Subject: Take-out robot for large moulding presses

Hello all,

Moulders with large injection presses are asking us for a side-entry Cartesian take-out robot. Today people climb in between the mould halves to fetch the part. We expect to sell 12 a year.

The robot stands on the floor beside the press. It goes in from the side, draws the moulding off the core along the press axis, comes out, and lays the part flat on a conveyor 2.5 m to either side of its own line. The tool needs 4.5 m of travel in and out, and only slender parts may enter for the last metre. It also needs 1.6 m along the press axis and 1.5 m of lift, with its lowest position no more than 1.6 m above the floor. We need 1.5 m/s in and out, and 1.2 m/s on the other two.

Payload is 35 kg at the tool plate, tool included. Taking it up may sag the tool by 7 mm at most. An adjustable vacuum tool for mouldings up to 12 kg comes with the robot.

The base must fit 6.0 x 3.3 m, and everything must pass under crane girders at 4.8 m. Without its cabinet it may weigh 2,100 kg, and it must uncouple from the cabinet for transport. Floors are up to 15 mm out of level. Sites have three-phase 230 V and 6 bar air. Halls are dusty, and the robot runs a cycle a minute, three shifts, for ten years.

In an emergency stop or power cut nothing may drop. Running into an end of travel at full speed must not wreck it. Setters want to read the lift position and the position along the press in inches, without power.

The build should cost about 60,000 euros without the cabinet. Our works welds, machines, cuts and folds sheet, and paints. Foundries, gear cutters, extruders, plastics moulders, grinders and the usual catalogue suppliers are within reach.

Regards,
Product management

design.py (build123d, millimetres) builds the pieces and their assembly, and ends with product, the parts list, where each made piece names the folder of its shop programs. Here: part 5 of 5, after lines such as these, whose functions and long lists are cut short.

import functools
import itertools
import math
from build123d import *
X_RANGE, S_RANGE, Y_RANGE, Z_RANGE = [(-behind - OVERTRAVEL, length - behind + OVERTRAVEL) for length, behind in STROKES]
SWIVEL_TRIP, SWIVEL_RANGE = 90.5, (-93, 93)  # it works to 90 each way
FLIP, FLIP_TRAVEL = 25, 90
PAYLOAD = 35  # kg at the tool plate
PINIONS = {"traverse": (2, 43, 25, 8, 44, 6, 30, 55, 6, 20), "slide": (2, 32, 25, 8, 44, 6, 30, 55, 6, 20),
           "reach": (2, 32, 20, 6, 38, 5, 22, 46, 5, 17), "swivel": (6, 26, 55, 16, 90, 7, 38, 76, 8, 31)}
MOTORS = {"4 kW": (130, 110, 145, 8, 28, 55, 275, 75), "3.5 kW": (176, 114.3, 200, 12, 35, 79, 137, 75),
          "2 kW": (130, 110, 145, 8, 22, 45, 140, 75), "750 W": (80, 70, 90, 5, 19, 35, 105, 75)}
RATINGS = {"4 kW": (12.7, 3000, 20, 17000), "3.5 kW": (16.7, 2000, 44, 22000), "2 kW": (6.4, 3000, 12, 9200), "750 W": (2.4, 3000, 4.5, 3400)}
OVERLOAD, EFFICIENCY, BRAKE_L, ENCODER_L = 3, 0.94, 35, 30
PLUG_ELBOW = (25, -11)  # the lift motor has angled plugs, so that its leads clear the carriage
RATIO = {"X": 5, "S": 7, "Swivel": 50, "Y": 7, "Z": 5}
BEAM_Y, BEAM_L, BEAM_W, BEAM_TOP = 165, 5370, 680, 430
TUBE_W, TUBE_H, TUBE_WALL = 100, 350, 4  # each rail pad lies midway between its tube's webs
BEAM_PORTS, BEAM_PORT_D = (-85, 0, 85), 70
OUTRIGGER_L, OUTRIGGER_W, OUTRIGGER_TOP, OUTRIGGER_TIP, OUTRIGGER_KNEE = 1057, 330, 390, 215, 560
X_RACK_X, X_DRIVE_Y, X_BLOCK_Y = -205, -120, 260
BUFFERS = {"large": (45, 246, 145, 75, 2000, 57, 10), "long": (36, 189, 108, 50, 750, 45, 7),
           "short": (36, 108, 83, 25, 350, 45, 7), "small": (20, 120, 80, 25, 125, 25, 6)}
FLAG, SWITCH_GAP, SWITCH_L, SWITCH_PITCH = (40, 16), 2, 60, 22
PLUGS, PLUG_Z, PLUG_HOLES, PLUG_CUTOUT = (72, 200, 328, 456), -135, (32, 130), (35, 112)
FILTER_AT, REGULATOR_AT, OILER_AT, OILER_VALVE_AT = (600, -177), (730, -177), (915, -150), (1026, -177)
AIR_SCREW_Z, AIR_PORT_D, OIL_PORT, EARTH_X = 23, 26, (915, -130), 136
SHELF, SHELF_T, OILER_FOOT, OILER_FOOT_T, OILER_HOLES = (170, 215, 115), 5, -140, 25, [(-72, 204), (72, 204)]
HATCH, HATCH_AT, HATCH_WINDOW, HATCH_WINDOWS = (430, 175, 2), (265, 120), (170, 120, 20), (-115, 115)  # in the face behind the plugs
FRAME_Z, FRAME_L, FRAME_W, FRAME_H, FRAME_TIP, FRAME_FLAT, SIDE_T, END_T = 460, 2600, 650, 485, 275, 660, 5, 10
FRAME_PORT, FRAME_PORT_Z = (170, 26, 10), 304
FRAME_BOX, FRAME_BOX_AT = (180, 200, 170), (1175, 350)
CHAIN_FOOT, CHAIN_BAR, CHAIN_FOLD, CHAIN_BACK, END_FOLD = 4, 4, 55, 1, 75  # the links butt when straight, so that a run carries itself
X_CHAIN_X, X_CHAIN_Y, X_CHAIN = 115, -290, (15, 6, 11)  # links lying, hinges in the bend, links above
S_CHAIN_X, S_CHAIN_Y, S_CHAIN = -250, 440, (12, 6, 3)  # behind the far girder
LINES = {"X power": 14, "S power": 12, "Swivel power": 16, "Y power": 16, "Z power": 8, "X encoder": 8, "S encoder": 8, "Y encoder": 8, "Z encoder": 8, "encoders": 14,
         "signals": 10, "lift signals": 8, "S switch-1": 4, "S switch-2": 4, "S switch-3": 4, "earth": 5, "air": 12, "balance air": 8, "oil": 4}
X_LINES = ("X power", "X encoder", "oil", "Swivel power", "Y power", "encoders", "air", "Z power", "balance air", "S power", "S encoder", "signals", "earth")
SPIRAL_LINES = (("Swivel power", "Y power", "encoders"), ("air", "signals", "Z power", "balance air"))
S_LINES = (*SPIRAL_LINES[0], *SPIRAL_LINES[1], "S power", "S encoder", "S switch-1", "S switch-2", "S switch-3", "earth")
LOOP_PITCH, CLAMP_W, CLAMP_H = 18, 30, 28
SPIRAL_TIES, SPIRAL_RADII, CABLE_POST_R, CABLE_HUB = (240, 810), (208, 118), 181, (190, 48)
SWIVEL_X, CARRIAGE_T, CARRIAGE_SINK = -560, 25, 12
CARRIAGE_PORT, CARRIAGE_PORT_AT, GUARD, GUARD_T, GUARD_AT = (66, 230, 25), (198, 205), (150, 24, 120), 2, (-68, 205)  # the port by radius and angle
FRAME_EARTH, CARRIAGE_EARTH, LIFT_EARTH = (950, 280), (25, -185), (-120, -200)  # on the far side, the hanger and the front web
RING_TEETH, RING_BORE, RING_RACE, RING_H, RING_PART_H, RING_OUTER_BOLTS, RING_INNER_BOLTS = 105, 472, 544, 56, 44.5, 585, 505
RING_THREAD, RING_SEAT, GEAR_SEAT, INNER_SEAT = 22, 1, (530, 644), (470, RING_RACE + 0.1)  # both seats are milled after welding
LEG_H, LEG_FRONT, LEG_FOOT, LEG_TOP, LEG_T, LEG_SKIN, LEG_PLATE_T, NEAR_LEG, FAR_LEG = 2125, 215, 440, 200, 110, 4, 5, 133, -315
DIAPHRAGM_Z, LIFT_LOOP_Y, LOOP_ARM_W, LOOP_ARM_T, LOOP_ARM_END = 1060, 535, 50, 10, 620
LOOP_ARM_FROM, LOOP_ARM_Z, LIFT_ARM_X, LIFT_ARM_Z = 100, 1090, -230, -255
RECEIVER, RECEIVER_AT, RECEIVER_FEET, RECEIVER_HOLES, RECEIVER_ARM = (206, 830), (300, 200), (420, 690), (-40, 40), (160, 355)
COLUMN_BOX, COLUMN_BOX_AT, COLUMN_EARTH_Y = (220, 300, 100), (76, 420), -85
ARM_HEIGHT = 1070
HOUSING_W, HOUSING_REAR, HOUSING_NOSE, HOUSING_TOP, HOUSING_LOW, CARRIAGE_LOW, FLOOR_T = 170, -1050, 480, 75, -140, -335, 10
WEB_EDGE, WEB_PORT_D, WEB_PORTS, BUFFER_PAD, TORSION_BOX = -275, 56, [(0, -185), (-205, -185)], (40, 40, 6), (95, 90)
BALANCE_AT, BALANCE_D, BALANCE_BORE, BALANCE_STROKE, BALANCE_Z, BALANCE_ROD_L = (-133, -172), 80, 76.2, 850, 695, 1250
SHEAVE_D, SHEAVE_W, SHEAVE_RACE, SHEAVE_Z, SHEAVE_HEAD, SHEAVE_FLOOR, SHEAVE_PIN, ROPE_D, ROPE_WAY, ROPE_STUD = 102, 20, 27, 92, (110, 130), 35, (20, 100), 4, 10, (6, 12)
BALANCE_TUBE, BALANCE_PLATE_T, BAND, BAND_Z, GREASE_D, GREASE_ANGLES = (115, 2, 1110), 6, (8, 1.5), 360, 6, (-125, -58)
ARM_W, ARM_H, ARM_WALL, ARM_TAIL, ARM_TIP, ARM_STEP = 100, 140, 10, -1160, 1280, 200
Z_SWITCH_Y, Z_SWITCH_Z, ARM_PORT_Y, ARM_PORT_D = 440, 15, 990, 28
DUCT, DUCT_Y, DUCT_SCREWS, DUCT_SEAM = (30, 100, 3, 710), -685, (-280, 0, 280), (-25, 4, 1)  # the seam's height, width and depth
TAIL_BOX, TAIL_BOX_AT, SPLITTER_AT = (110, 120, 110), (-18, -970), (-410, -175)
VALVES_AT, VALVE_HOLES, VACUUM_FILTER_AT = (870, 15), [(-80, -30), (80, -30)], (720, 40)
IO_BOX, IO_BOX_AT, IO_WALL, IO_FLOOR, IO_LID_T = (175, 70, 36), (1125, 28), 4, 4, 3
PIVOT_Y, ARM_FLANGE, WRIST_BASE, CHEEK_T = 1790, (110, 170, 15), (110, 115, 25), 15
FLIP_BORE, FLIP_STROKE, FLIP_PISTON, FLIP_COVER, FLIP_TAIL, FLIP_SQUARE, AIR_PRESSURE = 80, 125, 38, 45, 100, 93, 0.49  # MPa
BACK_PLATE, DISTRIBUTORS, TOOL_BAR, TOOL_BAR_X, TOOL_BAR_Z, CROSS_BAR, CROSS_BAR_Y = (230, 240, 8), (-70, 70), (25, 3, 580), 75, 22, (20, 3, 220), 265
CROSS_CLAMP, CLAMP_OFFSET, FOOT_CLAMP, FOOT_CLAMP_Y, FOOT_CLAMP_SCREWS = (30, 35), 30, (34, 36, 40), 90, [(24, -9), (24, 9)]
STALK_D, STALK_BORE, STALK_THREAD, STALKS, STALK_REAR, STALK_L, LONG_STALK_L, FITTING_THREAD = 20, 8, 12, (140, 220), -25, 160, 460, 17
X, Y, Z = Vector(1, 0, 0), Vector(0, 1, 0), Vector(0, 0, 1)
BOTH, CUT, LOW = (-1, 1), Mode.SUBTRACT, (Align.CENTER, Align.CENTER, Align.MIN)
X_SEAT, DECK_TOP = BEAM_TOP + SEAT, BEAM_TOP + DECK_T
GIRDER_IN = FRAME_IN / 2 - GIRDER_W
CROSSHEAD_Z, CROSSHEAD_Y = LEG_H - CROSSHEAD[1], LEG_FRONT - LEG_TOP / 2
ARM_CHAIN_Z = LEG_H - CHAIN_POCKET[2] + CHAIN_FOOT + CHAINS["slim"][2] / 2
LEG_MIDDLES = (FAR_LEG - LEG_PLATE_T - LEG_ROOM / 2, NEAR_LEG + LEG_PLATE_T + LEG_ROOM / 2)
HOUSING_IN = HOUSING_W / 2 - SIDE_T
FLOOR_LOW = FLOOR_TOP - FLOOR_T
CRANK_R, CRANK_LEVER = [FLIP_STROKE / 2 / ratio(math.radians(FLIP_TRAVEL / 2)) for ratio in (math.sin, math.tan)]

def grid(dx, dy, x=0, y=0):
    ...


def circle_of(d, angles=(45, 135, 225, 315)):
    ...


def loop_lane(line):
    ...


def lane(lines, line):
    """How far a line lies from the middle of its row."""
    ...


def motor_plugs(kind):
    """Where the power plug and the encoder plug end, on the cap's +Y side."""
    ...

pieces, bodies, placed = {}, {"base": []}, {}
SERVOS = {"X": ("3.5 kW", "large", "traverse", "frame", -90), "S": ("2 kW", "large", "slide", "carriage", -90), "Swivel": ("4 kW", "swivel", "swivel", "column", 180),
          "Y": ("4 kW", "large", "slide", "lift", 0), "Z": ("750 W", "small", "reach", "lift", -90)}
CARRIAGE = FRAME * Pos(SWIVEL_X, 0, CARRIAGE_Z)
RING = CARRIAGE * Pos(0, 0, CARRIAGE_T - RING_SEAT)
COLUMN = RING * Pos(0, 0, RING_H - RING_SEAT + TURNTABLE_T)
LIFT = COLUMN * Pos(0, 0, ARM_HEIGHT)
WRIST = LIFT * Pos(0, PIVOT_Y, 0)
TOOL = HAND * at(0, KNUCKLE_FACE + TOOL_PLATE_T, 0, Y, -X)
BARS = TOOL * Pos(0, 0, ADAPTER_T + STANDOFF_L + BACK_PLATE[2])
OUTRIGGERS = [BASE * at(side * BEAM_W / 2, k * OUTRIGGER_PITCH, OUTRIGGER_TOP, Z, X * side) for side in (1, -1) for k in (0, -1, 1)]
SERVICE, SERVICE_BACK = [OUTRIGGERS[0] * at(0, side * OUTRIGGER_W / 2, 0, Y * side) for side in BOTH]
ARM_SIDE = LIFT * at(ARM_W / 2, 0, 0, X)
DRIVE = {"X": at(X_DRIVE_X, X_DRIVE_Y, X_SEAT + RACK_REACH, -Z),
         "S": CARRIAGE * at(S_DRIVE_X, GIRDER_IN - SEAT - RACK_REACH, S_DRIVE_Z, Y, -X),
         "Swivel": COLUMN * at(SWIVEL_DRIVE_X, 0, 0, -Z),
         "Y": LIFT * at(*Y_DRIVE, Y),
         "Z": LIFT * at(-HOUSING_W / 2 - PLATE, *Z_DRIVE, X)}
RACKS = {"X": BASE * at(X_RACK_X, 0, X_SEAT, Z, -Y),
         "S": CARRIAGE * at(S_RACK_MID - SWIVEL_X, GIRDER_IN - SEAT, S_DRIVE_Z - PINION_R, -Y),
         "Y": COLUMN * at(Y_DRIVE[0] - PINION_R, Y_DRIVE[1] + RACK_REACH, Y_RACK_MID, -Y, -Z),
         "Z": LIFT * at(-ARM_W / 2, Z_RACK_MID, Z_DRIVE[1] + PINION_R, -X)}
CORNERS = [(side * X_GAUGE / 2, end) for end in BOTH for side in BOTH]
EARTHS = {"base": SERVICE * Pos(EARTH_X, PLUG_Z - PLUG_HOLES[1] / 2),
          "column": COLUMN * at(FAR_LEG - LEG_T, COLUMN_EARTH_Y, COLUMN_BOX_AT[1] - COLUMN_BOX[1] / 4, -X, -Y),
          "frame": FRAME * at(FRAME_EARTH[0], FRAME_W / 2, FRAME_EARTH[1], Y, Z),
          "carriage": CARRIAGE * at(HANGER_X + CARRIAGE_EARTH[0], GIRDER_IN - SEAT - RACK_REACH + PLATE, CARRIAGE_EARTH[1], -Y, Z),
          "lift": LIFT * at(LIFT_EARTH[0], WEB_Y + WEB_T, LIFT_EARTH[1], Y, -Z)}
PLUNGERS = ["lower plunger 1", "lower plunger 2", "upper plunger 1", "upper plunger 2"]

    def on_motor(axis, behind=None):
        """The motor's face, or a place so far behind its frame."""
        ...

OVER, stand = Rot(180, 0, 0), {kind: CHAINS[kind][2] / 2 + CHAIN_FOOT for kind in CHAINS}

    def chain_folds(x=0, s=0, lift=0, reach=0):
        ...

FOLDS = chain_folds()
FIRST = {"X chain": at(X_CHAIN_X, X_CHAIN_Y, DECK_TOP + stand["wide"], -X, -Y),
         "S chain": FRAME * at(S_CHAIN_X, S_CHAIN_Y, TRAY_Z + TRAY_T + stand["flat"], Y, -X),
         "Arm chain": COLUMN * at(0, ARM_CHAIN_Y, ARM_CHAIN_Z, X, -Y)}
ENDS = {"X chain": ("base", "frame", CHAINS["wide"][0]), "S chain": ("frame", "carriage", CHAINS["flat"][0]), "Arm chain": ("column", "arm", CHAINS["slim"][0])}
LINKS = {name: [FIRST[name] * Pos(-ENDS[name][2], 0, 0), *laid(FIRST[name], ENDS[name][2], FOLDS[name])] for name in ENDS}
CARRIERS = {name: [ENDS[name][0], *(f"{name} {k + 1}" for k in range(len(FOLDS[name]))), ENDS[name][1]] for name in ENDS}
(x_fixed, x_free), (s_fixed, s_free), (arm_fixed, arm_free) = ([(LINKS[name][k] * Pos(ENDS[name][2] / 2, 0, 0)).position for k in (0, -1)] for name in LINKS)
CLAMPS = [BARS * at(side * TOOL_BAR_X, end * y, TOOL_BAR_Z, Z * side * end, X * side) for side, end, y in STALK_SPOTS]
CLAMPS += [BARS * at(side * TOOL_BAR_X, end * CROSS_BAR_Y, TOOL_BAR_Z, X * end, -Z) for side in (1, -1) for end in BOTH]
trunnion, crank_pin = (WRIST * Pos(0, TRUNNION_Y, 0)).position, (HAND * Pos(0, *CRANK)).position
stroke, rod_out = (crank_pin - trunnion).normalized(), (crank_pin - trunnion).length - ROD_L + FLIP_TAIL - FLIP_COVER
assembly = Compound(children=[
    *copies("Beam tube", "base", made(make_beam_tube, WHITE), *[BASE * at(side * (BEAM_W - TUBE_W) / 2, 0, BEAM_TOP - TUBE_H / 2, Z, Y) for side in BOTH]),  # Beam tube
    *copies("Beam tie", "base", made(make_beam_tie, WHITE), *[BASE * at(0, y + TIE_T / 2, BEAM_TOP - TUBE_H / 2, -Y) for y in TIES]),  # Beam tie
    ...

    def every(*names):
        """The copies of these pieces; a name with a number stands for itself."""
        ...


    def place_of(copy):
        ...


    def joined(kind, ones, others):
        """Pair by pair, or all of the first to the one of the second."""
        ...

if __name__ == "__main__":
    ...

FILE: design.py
    # MIG fillet welds
    WELDS = [("Beam tie, Beam end, Deck, Chain deck, X rack pad", "Beam tube-1"), ("Beam tie, Beam end, Deck, Chain deck", "Beam tube-2"), ("Deck, Chain deck", "X rack pad"),
             ("X rail pad, Post sole", "Beam tube"), ("Buffer post", "Post sole"), ("X flag-1, X flag-2, X flag-3, Deck strip", "Chain deck"), ("X flag-4, X flag-5", "Deck"),
             ("Service outrigger, Outrigger-1, Outrigger-2", "Beam tube-2"), ("Outrigger-3, Outrigger-4, Outrigger-5", "Beam tube-1"),
             ("Foot boss, Outrigger sole, Outrigger cap", "Service outrigger, Outrigger"), ("Foot boss", "Outrigger sole"), ("Foot web", "Foot boss"), ("Foot web", "Outrigger cap"), ("Plug strip, Air strip, Hatch strip, Oiler shelf", "Service outrigger"),
             ("Saddle, Saddle rib, Outer rib, Frame brace, X drive mount, Frame end, Girder-1, Chain bracket, Chain hood", "Frame side"),
             ("Saddle, Saddle rib, Outer rib, Frame brace, X drive mount, Frame end, Girder-2, Cable tray", "Frame far side"),
             ("Saddle rib, Outer rib", "Frame brace"), ("Saddle-1, X drive mount", "Mount stay"),
             ("Saddle rib", "Saddle"), ("Saddle rib, Outer rib, Frame end", "Girder-1"), ("S rail pad", "Girder"),
             ("Saddle rib, Outer rib, Frame end, S rack pad, S flag", "Girder-2"), ("Chain hood, Bracket strip", "Chain bracket"), ("Tray strip", "Cable tray"),
             ("Block riser, Striker, S drive hanger, Tow arm, Cable guard, S pointer, Swivel flag, Cable post, Swivel post", "Carriage plate"),
             ("Swivel dog, Cable hub", "Turntable"), ("Far leg, Near leg, Leg cap, Leg sole, Y rail pad", "Leg plate"), ("Leg cap, Leg diaphragm, Leg sole", "Far leg, Near leg"), ("Y rack bar, Y flag", "Leg plate-1"),
             ("Loop arm, Receiver arm, Box strip", "Far leg"), ("Block keeper, Y pointer", "Housing side"), ("Buffer pad, Lift loop arm", "Front web"),
             ("Housing side, Housing far side, Front web, Motor web, Nose rib", "Housing floor"), ("Front web, Motor web, Nose rib", "Housing side"),
             ("Front web, Balance shelf, Balance seat, Nose rib", "Housing far side"), ("Front web, Motor web, Slide plate, Balance mast", "Balance shelf"), ("Slide plate", "Front web"), ("Balance seat", "Balance mast"),
             ("Front web, Balance shelf, Slide plate, Housing far side", "Torsion angle"), ("Arm flange", "Inner arm"), ("Balance flange, Balance cap", "Balance tube")]
    joins = [join for pair in WELDS for join in joined("weld", *pair)]
    joins += [[stiffener, other, "weld"] for k, stiffener in enumerate(every("Stiffener")) for other in (every("Service outrigger", "Outrigger")[k // 2], f"Beam tube-{2 - k // 6}")]
    joins += joined("glue", "S scale, Y scale", "Frame side, Near leg") + joined("press", "Leg pin", "Turntable") + joined("tie", "Cable tie", "Balance tube")
    joins += joined("press", "Tool bar plug", "Tool bar") + joined("press", "Cross bar plug", "Cross bar")
    joins += joined("clamp", "Foot clamp", "Tool bar") + joined("clamp", "Cross clamp", "Short stalk, Long stalk, Cross bar, Cross bar") + joined("clamp", "Cross clamp", "Tool bar-1, Tool bar-1, Tool bar-2, Tool bar-2")
    joins += joined("press", "Bearing outer ring, Trunnion bush", "Wrist cheek") + joined("press", "Bearing inner ring, Knuckle", "Pivot shaft")
    joins += joined("press", "Tool dowel", "Tool plate") + joined("press", "Cheek dowel", "Wrist base") + joined("press", "Sheave pin", "Sheave head") + joined("press", "Duct plug", "Cable duct") + joined("press", "Arm plug", "Inner arm")
    for axis, mount in (("X", "X drive mount"), ("S", "S drive hanger"), ("Y", "Motor web"), ("Z", "Housing far side")):
        joins += joined("press", f"{axis} drive pin", mount) + joined("press", f"{axis} drive pin", f"{axis} drive plate")

    def joint(name, kind, carrier, mover, place, axis, travel=None, **more):
        return {"name": name, "type": kind, "on": carrier, "moves": mover, "at": list(place.position), "axis": list(axis), **({"range": list(travel)} if travel else {}), **more}

    AXES = {"X": "X traverse", "S": "S strip", "Swivel": "swivel", "Y": "Y lift", "Z": "Z reach"}
    joints = [joint("X traverse", "slide", "base", "frame", place_of("X block-1"), Y, X_RANGE),
              joint("S strip", "slide", "frame", "carriage", place_of("S block-1"), X, S_RANGE),
              joint("swivel", "hinge", "carriage", "column", RING * Pos(0, 0, RING_H / 2), Z, SWIVEL_RANGE),
              joint("Y lift", "slide", "column", "lift", place_of("Y block-1"), Z, Y_RANGE),
              joint("Z reach", "slide", "lift", "arm", place_of("Z block-1"), Y, Z_RANGE),
              joint("wrist flip", "hinge", "arm", "hand", WRIST, X, (FLIP - FLIP_TRAVEL, FLIP)),
              joint("flip trunnion", "hinge", "arm", "flip barrel", Pos(trunnion), X),
              joint("flip stroke", "slide", "flip barrel", "flip rod", Pos(trunnion), stroke, (-rod_out, FLIP_STROKE - rod_out)),
              joint("balance stage", "slide", "column", "balance stage", place_of("Balance barrel-1"), Z, [end / 2 for end in Y_RANGE]),
              joint("balance sheave", "hinge", "balance stage", "balance sheave", place_of("Sheave-1"), X)]
    joints += [joint(name, "slide", "column", name, place_of(f"Y buffer-{k}"), place_of(f"Y buffer-{k}").z_axis.direction, (-BUFFERS["short"][3], 0)) for k, name in enumerate(PLUNGERS, 1)]
    followers = [{"joint": name, "between": [f"Y buffer plunger-{k}", f"Buffer pad-{k}"], "toward": 1} for k, name in enumerate(PLUNGERS, 1)]
    loops = [{"between": ["flip rod", "hand"], "at": list(crank_pin), "axis": list(X)}]
    couples = [{"follows": name, "drive": "Y lift", "ratio": ratio, "cable": True} for name, ratio in (("balance stage", 0.5), ("balance sheave", math.degrees(1 / SHEAVE_D)))]
    drives = []
    for axis, (kind, _, wheel, carrier, _) in SERVOS.items():
        shaft = DRIVE[axis].z_axis.direction
        joints += [joint(f"{axis} {part}", "hinge", carrier, f"{axis} {part}", DRIVE[axis], shaft) for part in ("pinion", "rotor")]
        module, teeth = PINIONS[wheel][:2]
        if axis == "Swivel":
            ratio, mate, gain = -RING_TEETH / teeth, "Ring gear-1", RING_TEETH / teeth
        else:
            travel = Vector(next(j["axis"] for j in joints if j["name"] == AXES[axis])) * (-1 if axis == "Z" else 1)
            ratio = math.degrees(2 / (module * teeth)) * RACKS[axis].y_axis.direction.cross(travel).dot(shaft)
            mate, gain = f"{axis} rack-1", 2000 / (module * teeth)
        couples += [{"follows": f"{axis} pinion", "drive": AXES[axis], "ratio": ratio, "between": [f"{axis} pinion-1", mate]},
                    {"follows": f"{axis} rotor", "drive": f"{axis} pinion", "ratio": RATIO[axis], "between": [f"{axis} sun shaft-1", f"{axis} output shaft-1"], "unit": True}]
        torque, rpm = RATINGS[kind][:2]
        rated = round(torque * RATIO[axis] * EFFICIENCY * gain, -1)
        drives.append({"joint": AXES[axis], "by": [f"{axis} motor-1", f"{axis} rotor-1"], "rated": rated, "peak": OVERLOAD * rated,
                       "speed": int(6 * rpm / RATIO[axis] / abs(ratio)), "brake": True})
    thrust = AIR_PRESSURE * math.pi * FLIP_BORE ** 2 / 4
    # A cylinder has no overload: "rated" is what it lifts at the ends of the swing, "peak" what it lifts in the middle
    drives.append({"joint": "wrist flip", "by": ["Flip barrel-1", "Flip rod-1"], "rated": int(thrust * CRANK_LEVER / 1000), "peak": int(thrust * CRANK_R / 1000), "speed": 120})

    for name, angles in FOLDS.items():
        carriers, places = CARRIERS[name], LINKS[name]
        hinge = FIRST[name].z_axis.direction
        for k, angle in enumerate(angles):
            back, fold = (CHAIN_BACK, CHAIN_FOLD) if k else (2, END_FOLD)  # the first link meets what it is screwed to
            joints.append(joint(carriers[k + 1], "hinge", carriers[k], carriers[k + 1], places[k + 1], hinge, (-back - angle, fold - angle), limp=True))
        loops.append({"between": carriers[-2:], "at": list(places[-1].position), "axis": list(hinge)})

    STOPS = {"X traverse": (X_RANGE, ("Frame side-1", "X buffer-1"), ("Frame far side-1", "X buffer-3")),
             "S strip": (S_RANGE, ("Striker-1", "S buffer-1"), ("Striker-3", "S buffer-3")),
             "swivel": (SWIVEL_RANGE, ("Swivel dog-1", "Swivel buffer-1"), ("Swivel dog-2", "Swivel buffer-3")),
             "Y lift": (Y_RANGE, ("Buffer pad-1", "Y buffer-1"), ("Buffer pad-3", "Y buffer-3")),
             "Z reach": (Z_RANGE, ("Stop dog-1", "Z buffer-1"), ("Stop dog-1", "Z buffer-3")),
             "wrist flip": ((FLIP - FLIP_TRAVEL, FLIP), *2 * [("Flip rod-1", "Flip barrel-1")])}
    stops = [{"joint": name, "at": end, "between": list(pair)} for name, (ends, *pairs) in STOPS.items() for end, pair in zip(ends, pairs)]

    # Order of assembly

    def put(names, way=None, travel=100):
        """One step, in which all these come the same way."""
        return [{"put": every(*names.split(", ")), **({} if way is None else {"from": list(way), "travel": travel})}]

    def fit(names, travel=60, sense=1, part=slice(None)):
        """Each copy comes in along its own axis; those that point the same way share a step."""
        steps = []
        for name in names.split(", "):
            ways = {}
            for copy in every(name)[part]:
                ways.setdefault(tuple(round(v * sense, 6) + 0 for v in place_of(copy).z_axis.direction), []).append(copy)
            steps += [{"put": some, "from": list(way), "travel": travel} for way, some in ways.items()]
        return steps

    def one_by_one(names):
        return fit(", ".join(every(*names.split(", "))))

    def lead(names, *moves):
        """One step round corners: the moves from their place outward."""
        return [{"put": every(*names.split(", ")), "path": [list(move) for move in moves]}]

    def group(name, steps, way, travel):
        return [{"group": name, "steps": steps}, {"put": [f"@{name}"], "from": list(way), "travel": travel}]

    def gearbox_steps(axis):
        return f"{axis} gearbox, {axis} output shaft, {axis} sun shaft"

    def motor_steps(axis):
        parts = ("motor", "rotor", "brake", "encoder", "motor cap")
        return put(", ".join(f"{axis} {part}" for part in parts), -DRIVE[axis].z_axis.direction, 60) + fit(f"{axis} motor screw", sum(MOTORS[SERVOS[axis][0]][6:]) + 30)

    def pinion_steps(axis):
        return fit(f"{axis} pinion, {axis} end washer, {axis} end screw", 80) + fit(f"{axis} set screw", 150)

    def drive_steps(axis, way=None):
        """A drive goes in whole; only the traverse motor follows later, as it covers its plate's screws."""
        steps = put(gearbox_steps(axis)) + fit(f"{axis} drive plate, {axis} gearbox screw") + pinion_steps(axis) + motor_steps(axis) * (axis != "X")
        fixing = fit(f"{axis} drive washer, {axis} drive screw", 30) + fit(f"{axis} drive pin", 30, -1) + motor_steps(axis) * (axis == "X")
        return group(f"{axis} drive", steps, -DRIVE[axis].z_axis.direction if way is None else way, 500) + fixing

    def stop_steps(k):
        steps = put(f"Stop post-{k}") + fit("Z buffer, Z buffer nut", 80, part=slice(2 * k - 2, 2 * k))
        return group(f"reach stop {k}", steps, Z, 200) + fit("Stop post screw", 25, part=slice(4 * k - 4, 4 * k))

    def chain_end(name, k, way):
        return put(f"{name} end-{k}", way, 200) + fit(f"{name} screw", 200, part=slice(2 * k - 2, 2 * k))

    order = put("Beam tube-1") + put("Beam tie", X) + put("Beam tube-2", X) + group("chain deck", put("Chain deck") + put("Deck strip", -Z), Z, 60)
    order += fit("Beam end, Deck") + one_by_one("X rail pad, X rack pad") + fit("Post sole, X flag") + put("Buffer post", Z)
    for k, outrigger in enumerate(every("Service outrigger", "Outrigger"), 1):
        outward = OUTRIGGERS[k - 1].x_axis.direction
        strips = put("Plug strip, Air strip, Hatch strip", -Z, 300) if k == 1 else []
        order += group(f"outrigger {k}", put(outrigger) + strips + put(f"Foot boss-{k}", -Z, 300) + put(f"Foot web-{k}", outward) + fit(f"Outrigger cap-{k}") + put(f"Outrigger sole-{k}", -Z), outward, 100)
    order += fit("Stiffener") + put("Oiler shelf", -Y) + fit("Deck edging, Oil grommet", 20)
    for k in range(1, 4):
        order += lead(f"Beam grommet-{k}", X * (HATCH_AT[0] + HATCH_WINDOWS[0]), Y * 350) + lead(f"Beam grommet-{k + 3}", X * -100, Z * -230)
    order += put("Levelling foot", -Z, 450) + fit("Foot washer, Foot nut", 130)
    order += put("X rail-1, X rail-2", Z) + fit("X rail screw", part=slice(len(placed["X rail screw"]) // 2))
    order += put("X block-1, X block-3", Y, 800) + put("X block-2, X block-4", Y, 400)
    front_rails = put("X rail-3, X rail-4", Z) + fit("X rail screw", part=slice(len(placed["X rail screw"]) // 2, None))
    order += [step | {"aside": {copy: list(Y * -X_BLOCK_Y) for copy in ("X block-2", "X block-4")}} for step in front_rails]  # the front blocks are run back meanwhile
    for k, (_, end) in enumerate(CORNERS, 1):
        order += [{"group": f"traverse stop {k}", "steps": put(f"X buffer-{k}") + fit(f"X buffer nut-{k}", 50, -1)}] + lead(f"@traverse stop {k}", Y * -end * 40, Z * 100)
    order += fit("X buffer nut", 20, part=slice(4, None)) + fit("X rack, X rack screw, Oil nipple") + chain_end("X chain", 1, Z)

    order += group("strip frame", put("Frame side") + put("Saddle, X drive mount, Girder-1", Y) + put("Mount stay", Z) + put("Saddle rib, Outer rib", Y, 700) + put("Frame brace", Y, 700) + put("Girder-2", Z)
                   + put("Frame far side", Y) + fit("Frame end, S rack pad, S flag") + one_by_one("S rail pad") + put("Chain bracket", -Y) + fit("Chain hood") + put("Cable tray", Y) + put("Tray strip, Bracket strip", -Z) + fit("Frame edging", 20), Z, 200)
    order += fit("X block screw", 200) + drive_steps("X") + fit("X switch, X switch nut, Oil block, S scale, S rack, S rack screw")
    order += put("S rail-1, S rail-2", Z) + fit("S rail screw", part=slice(len(placed["S rail screw"]) // 2))
    order += put("S block-1, S block-2", X, 850) + put("S block-3, S block-4", X, 500)
    order += put("S rail-3, S rail-4", Z) + fit("S rail screw", part=slice(len(placed["S rail screw"]) // 2, None)) + fit("S buffer, S buffer nut", 190) + chain_end("S chain", 1, Z)

    # Column, slewing ring and carriage are screwed together from below, and lowered on the strip blocks as one
    far_leg = put("Far leg") + put("Box strip, Leg sole-1, Leg diaphragm-1, Leg cap-1", X, 150) + put("Leg plate-1", X) + put("Loop arm, Receiver arm", -X) + put("Y rail pad-1, Y rack bar, Y flag", X)
    near_leg = put("Near leg") + put("Leg sole-2, Leg diaphragm-2, Leg cap-2", -X, 150) + put("Leg plate-2", -X) + put("Y rail pad-2", -X)
    column = (put("Turntable") + fit("Swivel dog, Cable hub, Leg pin") + group("far leg", far_leg, Z, 50) + group("near leg", near_leg, Z, 50) + fit("Leg screw")
              + put("Ring gear, Inner ring", -Z) + fit("Turntable screw", 80) + put(gearbox_steps("Swivel"), Z) + fit("Swivel gearbox screw", 80) + pinion_steps("Swivel") + motor_steps("Swivel"))
    carriage = put("Carriage plate") + put("Block riser, Striker, S drive hanger, Tow arm, Cable guard, S pointer", -Z) + put("Swivel flag, Cable post, Swivel post", Z) + fit("Carriage edging")
    order += group("column", column + group("strip carriage", carriage, -Z, 150) + fit("Ring gear screw") + drive_steps("S", -Z), Z, 450)
    for k in range(4):
        order += lead(", ".join(every("S block screw")[4 * k:4 * k + 4]), Z * 45, Y * 200 * BOTH[k % 2])
    order += lead("S switch", Y * -180, X * -520, Z * 600) + lead("S switch nut", Y * -180, X * -520, Z * 600) + fit("Swivel buffer", 140, -1) + fit("Swivel post screw", 130)
    order += fit("Swivel switch, Swivel switch nut, Turntable grommet, Y rail, Y rail screw, Y rack, Y rack screw, Y cam block, Cam block screw")
    order += put("Y buffer-1, Y buffer plunger-1", Z, 120) + fit("Y buffer nut-1", 120) + put("Y buffer-2, Y buffer plunger-2", Z, 120) + fit("Y buffer nut-2", 120) + fit("Y scale", 20)

    order += group("lift carriage", put("Housing floor") + put("Housing side", X) + put("Housing far side", -X) + put("Front web, Motor web, Nose rib", -Z, 300)
                   + put("Balance shelf", -X, 200) + put("Slide plate", -X) + put("Torsion angle, Balance mast", Z, 200) + fit("Balance seat") + put("Block keeper, Y pointer", X) + put("Lift loop arm", Y) + fit("Buffer pad", 60, -1)
                   + fit("Front web grommet, Motor web grommet", 20) + fit("Block shim, Y block", 60, -1) + fit("Far block screw", 25)
                   + lead(", ".join(every("Near block screw")[:4]), X * -25, Z * -100) + lead(", ".join(every("Near block screw")[4:]), X * -25, Z * 100)
                   + put("Z block", Z, 200) + fit("Z block screw, Y switch, Y switch nut, Z switch, Z switch nut")
                   + put("Cable duct", -Z) + fit("Duct screw", 200) + fit("Duct plug", 30), Z, 1500)
    order += drive_steps("Y") + fit("Rope end") + put("Balance rod, Balance barrel", Z, 2300)
    order += group("sheave head", put("Sheave head") + put("Sheave, Sheave inner ring", Z, 130) + fit("Sheave pin", 110), Z, 60)
    order += group("balance tube", put("Balance tube") + put("Balance flange", -Z) + fit("Balance cap, Grease fitting"), Z, 1100) + fit("Balance screw, Grease point") + [{"put": ["Cable tie-1"], "in_place": "tied"}]
    order += fit("Leg grommet", 80) + group("crosshead", put("Crosshead") + put("Y buffer-3, Y buffer plunger-3, Y buffer-4, Y buffer plunger-4", -Z) + fit("Y buffer nut-3, Y buffer nut-4"), Z, 200) + fit("Crosshead screw", 80)

    order += group("arm", put("Inner arm") + fit("Arm flange, Z rail, Z rail screw, Z rack, Z rack screw, Z flag screw, Stop dog, Stop dog screw") + fit("Arm plug", 250), -Y, 2500)
    order += stop_steps(1) + stop_steps(2) + drive_steps("Z")

    def cheek_steps(k):
        way = X * BOTH[k - 1]
        steps = put(f"Wrist cheek-{k}") + put(f"Trunnion bush-{k}", -way) + put(f"Bearing outer ring-{k}, Bearing inner ring-{k}", -way)
        return group(f"cheek {k}", steps, way, 60)

    order += fit("Wrist base, Wrist base screw")
    order += group("wrist", put("Pivot shaft") + put("Knuckle-1", -X) + put("Crank pin", X) + put("Flip barrel, Flip rod", X) + put("Knuckle-2", X)
                   + fit("Knuckle set screw, Tool plate, Tool plate screw, Tool dowel") + cheek_steps(1) + cheek_steps(2), Y, 100) + fit("Cheek dowel", 40, -1) + fit("Cheek screw")
    order += group("standoff", put("Tool standoff") + fit("Tool adapter, Standoff screw"), TOOL.z_axis.direction, 60)
    across, along, out = TOOL.x_axis.direction, TOOL.y_axis.direction, TOOL.z_axis.direction
    tool_frame = put("Tool back") + fit("Foot clamp, Foot clamp screw") + put("Tool bar", along, TOOL_BAR[2]) + fit("Tool bar screw", part=slice(len(CLAMPS), None))
    for k, way in enumerate((out, out, across)):
        four = slice(4 * k, 4 * k + 4)
        tool_frame += [step for n, end in enumerate(BOTH) for step in put(", ".join(every("Cross clamp")[four][n::2]), along * end, 200)]
        tool_frame += put(", ".join(every("Short stalk", "Long stalk", "Cross bar")[four]), way, 300) + fit("Tool bar screw, Stalk screw", 40, part=four)
    order += fit("Adapter screw") + group("tool frame", tool_frame + fit("Tool bar plug, Cross bar plug, Stalk fitting, Suction cup, Distributor", 35), out, 100) + fit("Tool back screw")
    order += fit("Valve terminal, Valve screw, Vacuum filter, IO box, IO box screw, IO board, Board screw") + put("Gland nut", X, 60) + fit("Gland, Arm grommet", 15) + fit("IO lid, Lid screw")

    order += fit("Sensor splitter, Splitter screw, Tail box, Tail box screw, Column box, Column box screw, Frame box, Frame box screw") + put("Receiver", -X) + fit("Receiver screw")
    order += chain_end("X chain", 2, -Y) + chain_end("S chain", 2, Y) + fit("Loop clamp, Loop clamp screw", 45) + chain_end("Arm chain", 1, Z) + chain_end("Arm chain", 2, Z)
    order += [{"put": [copy], "in_place": "opened"} for name in LINKS for copy in every(f"{name} link")]
    order += fit("Earth lug, Earth washer, Earth screw, Plug base, Plug screw, Plug hood, Filter regulator, Balance regulator, Oiler valve, Oiler valve screw, Hatch, Hatch screw") + fit("Regulator screw", 20)
    order += put("Oiler, Oiler bowl", -Y, 250) + fit("Oiler screw")

    CYCLE = [((2040, 1020, 0, 100, 1000, FLIP), 12, 1.9), ((2040, 1020, 0, 100, 1200, FLIP), 2, 0.4), ((2040, 1020, 0, 100, 900, FLIP), 2, 0.5),
             ((0, 600, 0, 400, 0, FLIP), 12, 1.9), ((0, 0, -90, -480, 400, FLIP - FLIP_TRAVEL), 6, 1.5), ((0, 0, 0, 0, 0, 0), 4, 1.4)]
    show, start = [], (0, 0, 0, 0, 0, 0)
    for goal, count, seconds in CYCLE:
        for k in range(1, count + 1):
            x, s, _, lift, reach, _ = pose = [a + (b - a) * k / count for a, b in zip(start, goal)]
            move = dict(zip([*AXES.values(), "wrist flip"], pose))
            for name, angles in chain_folds(x, s, lift, reach).items():
                free = (0, len(angles) - 3)
                move.update({CARRIERS[name][n + 1]: round(angle - FOLDS[name][n], 3) for n, angle in enumerate(angles) if n not in free})
            show.append({"move": move, "seconds": round(seconds / count, 3), "steady": True})
        start = goal

    # Cables

    def bends(d, body, frame, *corners):
        """Points with their directions along straight runs, each corner rounded to over three diameters."""
        corners = [corner if isinstance(corner, Vector) else (frame * Pos(*corner)).position for corner in corners]
        runs = [b - a for a, b in zip(corners, corners[1:])]
        cuts = [0, *(3.25 * d * math.tan(math.radians(a.get_angle(b)) / 2) for a, b in zip(runs, runs[1:])), 0]
        points = []
        for k, run in enumerate(runs):
            way, spare = run.normalized(), run.length - cuts[k] - cuts[k + 1]
            places = (cuts[k], cuts[k] + spare) if spare > 2 else (run.length * cuts[k] / (cuts[k] + cuts[k + 1]),)
            points += [[body, list(corners[k] + way * s), list(way)] for s in places]
        return points

    def curve(body, frame, first, *points):
        """A free sweep through points, leaving the first of them that way."""
        points = [point if isinstance(point, Vector) else (frame * Pos(*point)).position for point in points]
        runs = [(b - a).normalized() for a, b in zip(points, points[1:])]
        ways = [first, *((a + b if abs(b.Z) > 0.01 else a + b - Z * a.Z).normalized() for a, b in zip(runs, runs[1:])), runs[-1]]
        return [[body, list(point), list(way)] for point, way in zip(points, ways)]

    def in_chain(name, lane):
        middles = [place * Pos(ENDS[name][2] / 2, 0, lane) for place in LINKS[name][1:-1]]
        return [[body, list(middle.position), list(middle.x_axis.direction)] for body, middle in zip(CARRIERS[name][1:], middles)]

    def plug(axis, k, out=0):
        """A motor's power plug (0) or encoder plug (1), or the point so far out from it."""
        return (on_motor(axis) * Pos(*motor_plugs(SERVOS[axis][0])[k]) * Pos(0, out, 0)).position

    def tail(copy, out=0, length=SWITCH_L):
        return (place_of(copy) * Pos(0, 0, length + out)).position

    def cable(d, finish, *stretches):
        cables.append({"d": d, "finish": finish, "through": [point for stretch in stretches for point in stretch]})

    cables, WORLD = [], Pos()
    LEAD, DARK, AIR, OIL, EARTH = "#a9a7a0 rubber", "#4a4844 rubber", "#d8cfae plastic", "#b98a3a plastic", "#7fb02a plastic"
    PORT_Z, TUBE_Z, GUARD_Z = FRAME_Z + FRAME_PORT_Z, BEAM_TOP - TUBE_H / 2, -13
    BOX_X, BOX_LOW, BOX_TOP = FAR_LEG - LEG_T - COLUMN_BOX[2] / 2, COLUMN_BOX_AT[1] - COLUMN_BOX[1] / 2, COLUMN_BOX_AT[1] + COLUMN_BOX[1] / 2
    FRAME_BOX_X = FRAME_BOX_AT[0] - FRAME_BOX[0] / 2
    PLUG_LINES = (("X power", "S power", "earth"), ("Z power", "Swivel power", "Y power"), ("encoders", "X encoder", "S encoder"), ("signals",))
    SOURCES = {line: (x, PLUG_Z + lane(lines, line)) for x, lines in zip(PLUGS, PLUG_LINES) for line in lines} | {"air": FILTER_AT, "balance air": REGULATOR_AT, "oil": OIL_PORT}

    def lay(line, *stretches):
        cable(LINES[line], {"air": AIR, "balance air": AIR, "oil": OIL, "earth": EARTH}.get(line, DARK), *stretches)

    def run(line, body, frame, *corners):
        return bends(LINES[line], body, frame, *corners)

    def to_frame(line, turn, *corners):
        """From the service outrigger through the beam and the traverse chain into the frame, across it as far as turn, and on round the corners."""
        x, z, across = BEAM_W / 2 + SOURCES[line][0], OUTRIGGER_TOP + SOURCES[line][1], X_CHAIN_X + lane(X_LINES, line)
        port, some = next(pair for pair in zip(BEAM_PORTS, (X_LINES[:5], X_LINES[5:9], X_LINES[9:])) if line in pair[1])
        dy, dz = circle_of(36, (270, 198, 342, 126, 54))[some.index(line)]
        y = BEAM_Y + port + dy
        return (run(line, "base", WORLD, (x, -14 if SOURCES[line][0] in PLUGS else 0, z), (x, y, z), (BEAM_W / 2 + 15, y, TUBE_Z + dz), (across, y, TUBE_Z + dz), (across, y, x_fixed.Z), (across, x_fixed.Y, x_fixed.Z))
                + in_chain("X chain", -lane(X_LINES, line))
                + run(line, "frame", WORLD, (across, x_free.Y, x_free.Z), (across, x_free.Y + 80, x_free.Z), (across, -FRAME_W / 2 - 50, PORT_Z), (across, turn, PORT_Z), *corners))

    def tray_y(line):
        return S_CHAIN_Y + lane(S_LINES, line)

    def into_strip_chain(line):
        return [(s_fixed.X + x, tray_y(line), s_fixed.Z) for x in (100, 0)]

    def to_frame_box(x, y, z=0):
        """Along the tray from x, and up to the frame box."""
        low, entry = s_fixed.Z + z, (y + FRAME_W / 2 + FRAME_BOX[2] / 2) / 2
        return [(x, y, low), (FRAME_BOX_X - 200, y, low), (FRAME_BOX_X - 60, entry, PORT_Z + 2 * z), (FRAME_BOX_X, entry, PORT_Z + 2 * z)]

    def to_carriage(line, *corners):
        """From its source or from the frame box through the strip chain, in over the far rail, and on round the corners."""
        x, y = GUARD_AT[0] + lane(S_LINES, line), tray_y(line)
        direct = line in X_LINES and line not in ("signals", "earth")
        first = to_frame(line, y, *into_strip_chain(line)) if direct else run(line, "frame", WORLD, *reversed(to_frame_box(300, y)), into_strip_chain(line)[1])
        return first + in_chain("S chain", lane(S_LINES, line)) + run(line, "carriage", CARRIAGE, Vector(s_free.X, y, s_free.Z), Vector(SWIVEL_X + x, y, s_free.Z), (x, y, GUARD_Z), (x, 170, GUARD_Z), *corners)

    def spiral(layer, line):
        """Up through the carriage, round the spiral, up through the turntable, and round the far leg to the column box."""
        (first, last), (outer, inner), out, ramp = SPIRAL_TIES, SPIRAL_RADII, (7, -8)[layer], 82
        z, points = CARRIAGE_T + RING_H / 2 - RING_SEAT - lane(SPIRAL_LINES[layer], line), []
        for body, angles in (("carriage", range(first - 15, first + 180, 45)), ("column", range(last - 270, last + 1, 45))):
            for angle in angles:
                place = CARRIAGE * Rot(0, 0, angle) * Pos(out + outer + (inner - outer) * max(0, angle - first) / (last - first), 0, z)
                points.append([body, list(place.position), list(place.y_axis.direction)])
        low, y, x, rise = z + CARRIAGE.position.Z - COLUMN.position.Z, inner + out, BOX_X + 20 + out, 120 - lane(SPIRAL_LINES[layer], line)
        high = low + ramp - 2
        return (to_carriage(line, (-outer - out, 35, z - ramp), (-outer - out, 0, z - ramp)) + points + [["column", list((COLUMN * Pos(-25, y, low)).position), list(-X)]]
                + run(line, "column", COLUMN, (-160, y, high), (out - 228, y, high), (out - 228, 245 + out, high), (x, 245 + out, high), (x, rise, high), (x, rise, BOX_LOW)))

    def lug(body, *corners):
        """Out of a body's earth terminal, in its coordinates."""
        return [(EARTHS[body] * Pos(*corner)).position for corner in ((0, 20, 3.5), (0, 38, 3.5), *corners)]

    # Supplies, all from the cabinet, which holds the lockable isolator, the fuses, the drives, the 24 V supply and the two-channel stop relay.
    # Stop button, gate and limit switches make a category 1 stop: the drives brake their axes, and then their torque and the brakes' 24 V are cut.
    # If the mains fail, the drives short the windings and all five brakes close. The gate stays locked until every axis stands.
    #   plug 1: 3 x 230 V and earth from the X drive (17 A, 51 A peak, 4 mm2) and the S drive (12 A, 36 A peak, 2.5 mm2), direct to each motor
    #   plug 2: 3 x 230 V and earth from the swivel and Y drives (24 A, 72 A peak, 6 mm2) and the Z drive (4 A, 12 A peak, 0.75 mm2), each in its own cable by way of the column box
    #           every motor cable has a screened pair for its brake, 24 V 1 A from its drive's brake output
    #   plug 3: 5 V 0.2 A and data for each encoder: X and S direct, the others in a trunk to the column box
    #   plug 4: 24 V 2 A, inputs and outputs: X and S switches at the frame box; swivel switches at the column box; Y and Z switches at the tail box;
    #           valves, vacuum switch and reed switches at the arm's board, behind its own fuse; the oiler's valve direct
    #   earth: 6 mm2 from plug 1 and the boxes' earth bars to a screw of its own on beam, frame, carriage, column and lift; the arm carries 24 V only
    #   air: in at the filter regulator's G1/2 port, then at 0.49 MPa to the valve terminal and the oiler's valve. A stop leaves the air on, so that the grip holds.
    #        The second regulator tops up the receiver to 0.45 MPa. The balance cylinder breathes 4 l into its 25 l and uses no air; it carries 1000 N of the lift, within 8% over the stroke.
    #   oil: from the oiler to the four traverse blocks; its lines to the upper slides and the racks are left out, and these are greased by hand
    # Fixed runs are tied to the structure every 200. Ties and hose fittings are not drawn
    for k, x in enumerate(PLUGS):
        cable(22, LEAD, curve("base", WORLD, -Y, tail(f"Plug hood-{k + 1}", length=108), (435 + 0.6 * x, -410, 170), (680 + 30 * k, -700 + 12 * k, 11), (1130 + 12 * k, -1100 + 30 * k, 11),
                              (1580 - 15 * k, -1040 + 30 * k, 11), (1720 - 28 * k, -500, 11)))

    for n, kind in enumerate(("power", "encoder")):
        end = plug("X", n)
        lay(f"X {kind}", to_frame(f"X {kind}", -GIRDER_IN, (X_CHAIN_X + lane(X_LINES, f"X {kind}"), end.Y, end.Z), end))
        lay(f"S {kind}", to_carriage(f"S {kind}", (GUARD_AT[0] + lane(S_LINES, f"S {kind}"), 60, -70), plug("S", n, 70 + 16 * n), plug("S", n)))
    for layer, lines in enumerate(SPIRAL_LINES):
        for line in lines:
            lay(line, spiral(layer, line))
    for line, y in (("signals", 400), ("earth", 380)):
        lay(line, to_frame(line, y, *to_frame_box(400, y)))
    lay("earth", to_carriage("earth", (0, 70, -150), *reversed(lug("carriage", (0, 38, 95)))))
    lay("earth", run("earth", "base", WORLD, *lug("base", (0, 70, 9), (PLUGS[0] + 21.5 - EARTH_X, 70, 9))))
    lay("earth", run("earth", "frame", WORLD, *lug("frame", (0, 90, 20), (0, FRAME_BOX_X - FRAME_EARTH[0], 20))))
    lay("earth", run("earth", "column", WORLD, *lug("column", (0, 70, 20), (COLUMN_EARTH_Y - COLUMN_BOX_AT[0] + COLUMN_BOX[0] / 2, 70, 20))))

    z = PLUG_Z + 20
    cable(5, DARK, bends(5, "base", SERVICE, (PLUGS[3], z, 14), (PLUGS[3], z, -55), (*OILER_VALVE_AT, -55), (*OILER_VALVE_AT, 0)))
    (x, z), (valve_x, valve_z) = (REGULATOR_AT[0] + 65, REGULATOR_AT[1] - 12), OILER_VALVE_AT
    cable(6, AIR, bends(6, "base", SERVICE, (x, z, 50), (x + 15, z, 50), (x + 50, z, 13), (valve_x - 24, z, 13)))
    x = OILER_AT[0] + 118
    cable(6, AIR, bends(6, "base", SERVICE, (x, valve_z - 34, 13), (x, valve_z - 60, 13), (x, valve_z - 60, 153)))
    lay("oil", run("oil", "base", SERVICE, (OIL_PORT[0], OILER_AT[1] + OILER_FOOT + OILER_FOOT_T, 24), (*OIL_PORT, 24), (*OIL_PORT, 6)),
        to_frame("oil", -200, (40, 0, PORT_Z - 110), tail("Oil block-1", 120, 24), tail("Oil block-1", 0, 24)))
    for nipple, (x, y) in zip(every("Oil nipple"), grid(2, 2)):
        port, out, high = (place_of("Oil block-1") * Pos(14 * x, 6 * y, 24)).position, tail(nipple, 165, 16), X_SEAT + 100
        drop = out - X * 70 * x
        lay("oil", run("oil", "frame", WORLD, port, (port.X, port.Y, high), (drop.X, drop.Y, high), drop, out, tail(nipple, 0, 16)))

    for k in range(3):
        x, y = X_CHAIN_X - 72 + 7 * k, 430 + 15 * k
        cable(4, DARK, bends(4, "frame", WORLD, tail(f"X switch-{k + 1}"), tail(f"X switch-{k + 1}", 150), (x, 230, PORT_Z), (x, y, PORT_Z), *to_frame_box(150, y, -14)))
        line = f"S switch-{k + 1}"
        lay(line, to_carriage(line, (GUARD_AT[0] + lane(S_LINES, line), 85, -130), tail(line, 60), tail(line)))
        top, x, y = tail(f"Swivel switch-{k + 1}", 22), -30 - 6 * k, 280 - 6 * k
        cable(4, DARK, bends(4, "column", COLUMN, tail(f"Swivel switch-{k + 1}"), top, (x, 110, 45), (x, y, 3), (BOX_X + 3, y, 3), (BOX_X + 3, 160 + 6 * k, 3), (BOX_X + 3, 160 + 6 * k, BOX_LOW)))

    for n, d in enumerate((LINES["Swivel power"], 8)):
        x, y, z, far = 32 + 14 * n, 325 + 14 * n, 10 + 14 * n, BOX_X - 15 - 14 * n
        cable(d, "#77756e rubber", curve("column", COLUMN, Y, plug("Swivel", n), plug("Swivel", n, 95 - 14 * n) - Z * 45, (440, 255 - 14 * n, 580), (470, 205 - 14 * n, 350), (510, 90, 170 + z),
                                         (505, -70, 110 + z), (390, -180, 80 + z), (250, -255, 25 + z), (160, -262, z), (140, -262, z)),
              bends(d, "column", COLUMN, (120, -262, z), (x, -262, z), (x, y, z), (far, y, z), (far, 100, z), (far, 100, BOX_LOW)))

    (x, y), tank = BALANCE_AT, place_of("Receiver-1").position - COLUMN.position
    top = tank.Z + RECEIVER[1] + 40
    cable(8, AIR, bends(8, "column", COLUMN, (BOX_X - 25, 150, BOX_TOP), (BOX_X - 25, 150, top + 50), (tank.X, tank.Y, top + 50), (tank.X, tank.Y, top)))
    cable(16, DARK, bends(16, "column", COLUMN, (x + 18, y, 20), (-14, y, 20), (-14, tank.Y, 12), (-400, tank.Y, 12), (tank.X, tank.Y, 110), (tank.X, tank.Y, tank.Z - 20)))
    over = [[body, list(place_of("Sheave-1").position + side * SHEAVE_D / 2), list(way)] for body, side, way in (("balance stage", -Y, Z), ("balance sheave", Z, Y), ("balance stage", Y, -Z))]
    cable(ROPE_D, "steel", [["column", list(tail("Rope end-1", 0, 55)), list(Z)], *over, ["lift", list(tail("Rope end-2", 0, 55)), list(-Z)]])

    # The grease line for rope and sheave head climbs the balance tube to its cap
    lower, top = circle_of(BALANCE_TUBE[0] + GREASE_D, GREASE_ANGLES)[1], BALANCE_TUBE[2]
    between, upper = circle_of(BALANCE_TUBE[0] + 3 * GREASE_D, [sum(GREASE_ANGLES) / 2, GREASE_ANGLES[0]])
    cable(GREASE_D, DARK, bends(GREASE_D, "lift", LIFT * Pos(*BALANCE_AT), tail("Grease point-1", 0, 26), tail("Grease point-1", 20, 26), (*lower, 170), (*lower, top - 260), (*between, top - 160),
                                (*upper, top - 60), (*upper, top + 34), (0, 0, top + 34), tail("Grease fitting-1", 0, 16)))

    def to_lift(line, height, *corners):
        """From the column box up the far leg, down in a free loop, up through the lift carriage's clamp to height, and on round the corners."""
        start, y, top = COLUMN_BOX_AT[0] - loop_lane(line), LIFT_LOOP_Y + loop_lane(line), LOOP_ARM_Z + 120 + loop_lane(line)
        x, far = FAR_LEG - LEG_T - LOOP_ARM_T - CLAMP_H / 2, LIFT_ARM_X - CLAMP_H / 2
        bend = ARM_HEIGHT + LIFT_ARM_Z - LOOP_ARM_W / 2 + Y_RANGE[0] / 2
        down = run(line, "column", COLUMN, (x, start, BOX_TOP), (x, start, top), (x, y, top), (x, y, bend))
        down.append(["column", list((COLUMN * Pos((x + far) / 2, y, bend - (far - x) / 2)).position), list(X)])
        lay(line, down, run(line, "lift", LIFT, (far, y, LIFT_ARM_Z - LOOP_ARM_W), (far, y, height), *corners))

    (_, way_z), (motor_x, _) = WEB_PORTS
    for n, kind in enumerate(("power", "encoder")):
        x, z, elbow = motor_x + 7 - 16 * n, way_z + 2 * n, plug("Y", n, PLUG_ELBOW[1])
        to_lift(f"Y {kind}", way_z + 14 * n, (x, 260, z), (x, -200, z), (x + 55, -320, z), elbow + X * (80 + 40 * n), elbow + X * PLUG_ELBOW[0])
        to_lift(f"Z {kind}", plug("Z", n).Z - LIFT.position.Z, plug("Z", n, 150), plug("Z", n))
    to_lift("earth", way_z + 22, *reversed(lug("lift", (0, 38, 70))))
    tail_box = TAIL_BOX_AT[1] + TAIL_BOX[0] / 2
    duct, level, behind = HOUSING_IN - DUCT[0] / 2, FLOOR_LOW - DUCT[1] / 2, HOUSING_REAR - 20
    to_lift("lift signals", way_z + 30, (-60, 440, way_z), (0, 260, way_z), (0, -60, way_z), (duct, -260, level), (duct, behind, level), (0, behind, level), (0, tail_box - TAIL_BOX[0], level))
    for k in range(3):
        x = -8 - 6 * k
        cable(4, DARK, bends(4, "lift", LIFT, tail(f"Y switch-{k + 1}"), tail(f"Y switch-{k + 1}", 80), (x, 70, way_z), (x, -60, way_z), (x, -300, -140), (x, tail_box, -140)))
        socket = (HOUSING_IN + 22, SPLITTER_AT[0], SPLITTER_AT[1] + 18 * (k - 1))
        cable(4, DARK, bends(4, "lift", LIFT, tail(f"Z switch-{k + 1}"), tail(f"Z switch-{k + 1}", 25 + 7 * k), (-145 - 7 * k, Z_SWITCH_Y, -170), (-x, 260, way_z), (-x, -60, way_z), (-x, -300, -230),
                             (125 + 7 * k, -400, -230), (125 + 7 * k, *socket[1:]), socket))
    cable(5, DARK, bends(5, "lift", LIFT, (HOUSING_IN + 5, SPLITTER_AT[0], SPLITTER_AT[1] - 28), (HOUSING_IN + 5, SPLITTER_AT[0], -225), (20, SPLITTER_AT[0] - 40, -225), (20, -600, -140), (20, tail_box, -140)))

    for side, d, finish in ((-1, 6, DARK), (1, 8, AIR)):
        x, leg, top = 6 * side, LEG_MIDDLES[0] + 8 * side, ARM_CHAIN_Z
        climb = bends(d, "column", COLUMN, (FAR_LEG - LEG_T, COLUMN_BOX_AT[0] + x, COLUMN_BOX_AT[1]), (leg, COLUMN_BOX_AT[0] + x, COLUMN_BOX_AT[1]), (leg, CROSSHEAD_Y + x, top),
                      (x, CROSSHEAD_Y + x, top), arm_fixed + X * x)
        out = (x, ARM_PORT_Y)
        end = [(ARM_W / 2 + 26, VALVES_AT[0] + 100, 110), (ARM_W / 2 + 26, VALVES_AT[0] + 100, -10), (ARM_W / 2 + 26, VALVES_AT[0] + 64, -10)] if finish == AIR else [tail("Gland-2", 35, 22) + Z * 69, tail("Gland-2", 35, 22), tail("Gland-2", -28, 0)]
        cable(d, finish, climb, in_chain("Arm chain", x), bends(d, "arm", LIFT, arm_free + X * x, (*out, ARM_WALL - ARM_H / 2 + stand["slim"]), (*out, 110), *end))
    cable(6, DARK, bends(6, "arm", LIFT, tail("Gland-1", -28, 0), tail("Gland-1", IO_BOX_AT[0] - IO_BOX[0] / 2 - VALVES_AT[0] - 64, 0)))

    barrel, top = place_of("Flip barrel-1"), -FLIP_SQUARE / 2
    for k, along in enumerate((16 - FLIP_TAIL, FLIP_STROKE + FLIP_PISTON + 2 * FLIP_COVER - FLIP_TAIL - 16)):
        over, reed = [(60 - 8 * k, ARM_TIP - 60, 108), (12 - 24 * k, ARM_TIP + 10, 108)], FLIP_COVER + FLIP_PISTON / 2 - FLIP_TAIL + FLIP_STROKE * k
        cable(6, DARK, bends(6, "arm", LIFT, (ARM_W / 2 + 26, VALVES_AT[0] + 50 - 12 * k, VALVES_AT[1] + 75), (ARM_W / 2 + 26, VALVES_AT[0] + 50 - 12 * k, 125), *over),
              bends(6, "flip barrel", barrel, (0, top - 45, along - 25), (0, top - 38, along), (0, top, along)))
        cable(3, DARK, bends(3, "arm", LIFT, tail(f"Gland-{k + 3}", -28, 0), tail(f"Gland-{k + 3}", 20, 22), (66, ARM_TIP + 30, 76), (28, ARM_TIP + 70, 76)),
              bends(3, "flip barrel", barrel, (20, top - 22, reed - 15), (20, top - 19, reed), (20, top + 2.5, reed)))

    (y, z), x, (low, high), top = VACUUM_FILTER_AT, ARM_W / 2 + 26, DISTRIBUTORS, -BACK_PLATE[2] - 24
    cable(8, AIR, bends(8, "arm", LIFT, (x, y - 52, z), (x, y - 85, z), (68, y - 85, -50), (68, ARM_TIP - 100, -50), (86, ARM_TIP, -50), (86, PIVOT_Y - 90, 0)),
          bends(8, "hand", BARS, (-86, 0, -170), (-80, low, -90), (-10, low, -75), (-10, low, top)))
    cable(8, AIR, bends(8, "hand", BARS, (10, low, top), (10, low, -90), (70, low, -90), (70, high, -90), (10, high, -90), (10, high, top)))
    for side, y in zip(BOTH, DISTRIBUTORS):
        for x in BOTH:
            for n, z in enumerate(STALKS):
                port, stalk_x, end = y + side * (12 * n - 6), (TOOL_BAR_X + CLAMP_OFFSET) * x, STALK_REAR - 22
                cable(6, AIR, bends(6, "hand", BARS, (22 * x, port, -20), (50 * x, port, -20), (60 * x, side * (z - 30), end - 25), (stalk_x, side * z, end - 35), (stalk_x, side * z, end)))
    cable(8, AIR, bends(8, "arm", ARM_SIDE, (VACUUM_FILTER_AT[0] + 52, VACUUM_FILTER_AT[1], 26), (VALVES_AT[0] - 64, VACUUM_FILTER_AT[1], 26)))

    product = {
        "name": "Side-entry Cartesian take-out robot",
        "yearly": 12,
        "pieces": pieces,
        "bodies": bodies,
        "joins": joins,
        "joints": joints,
        "stops": stops,
        "loops": loops,
        "couples": couples,
        "followers": followers,
        "drives": drives,
        "tools": [{"on": "Tool plate-1", "at": list(TOOL.position), "payload_kg": PAYLOAD}],
        "carries": [{"on": ["Tool plate-1"], "newtons": round(9.81 * PAYLOAD)}],
        "cables": cables,
        "order": order,
        "show": show,
        "stands": False,
        "mounted": every("Levelling foot"),  # each by an M20 floor anchor
        "spec": {"grams": 1600000,
                 "flows": [{"of": "air", "bar": 1, "in": list(tail("Stalk fitting-1", -2, 22)), "out": list(tail("Suction cup-1", 0, 10)), "bore": 4}]},  # a vacuum of 0.6 bar, and the blow-off the other way
    }
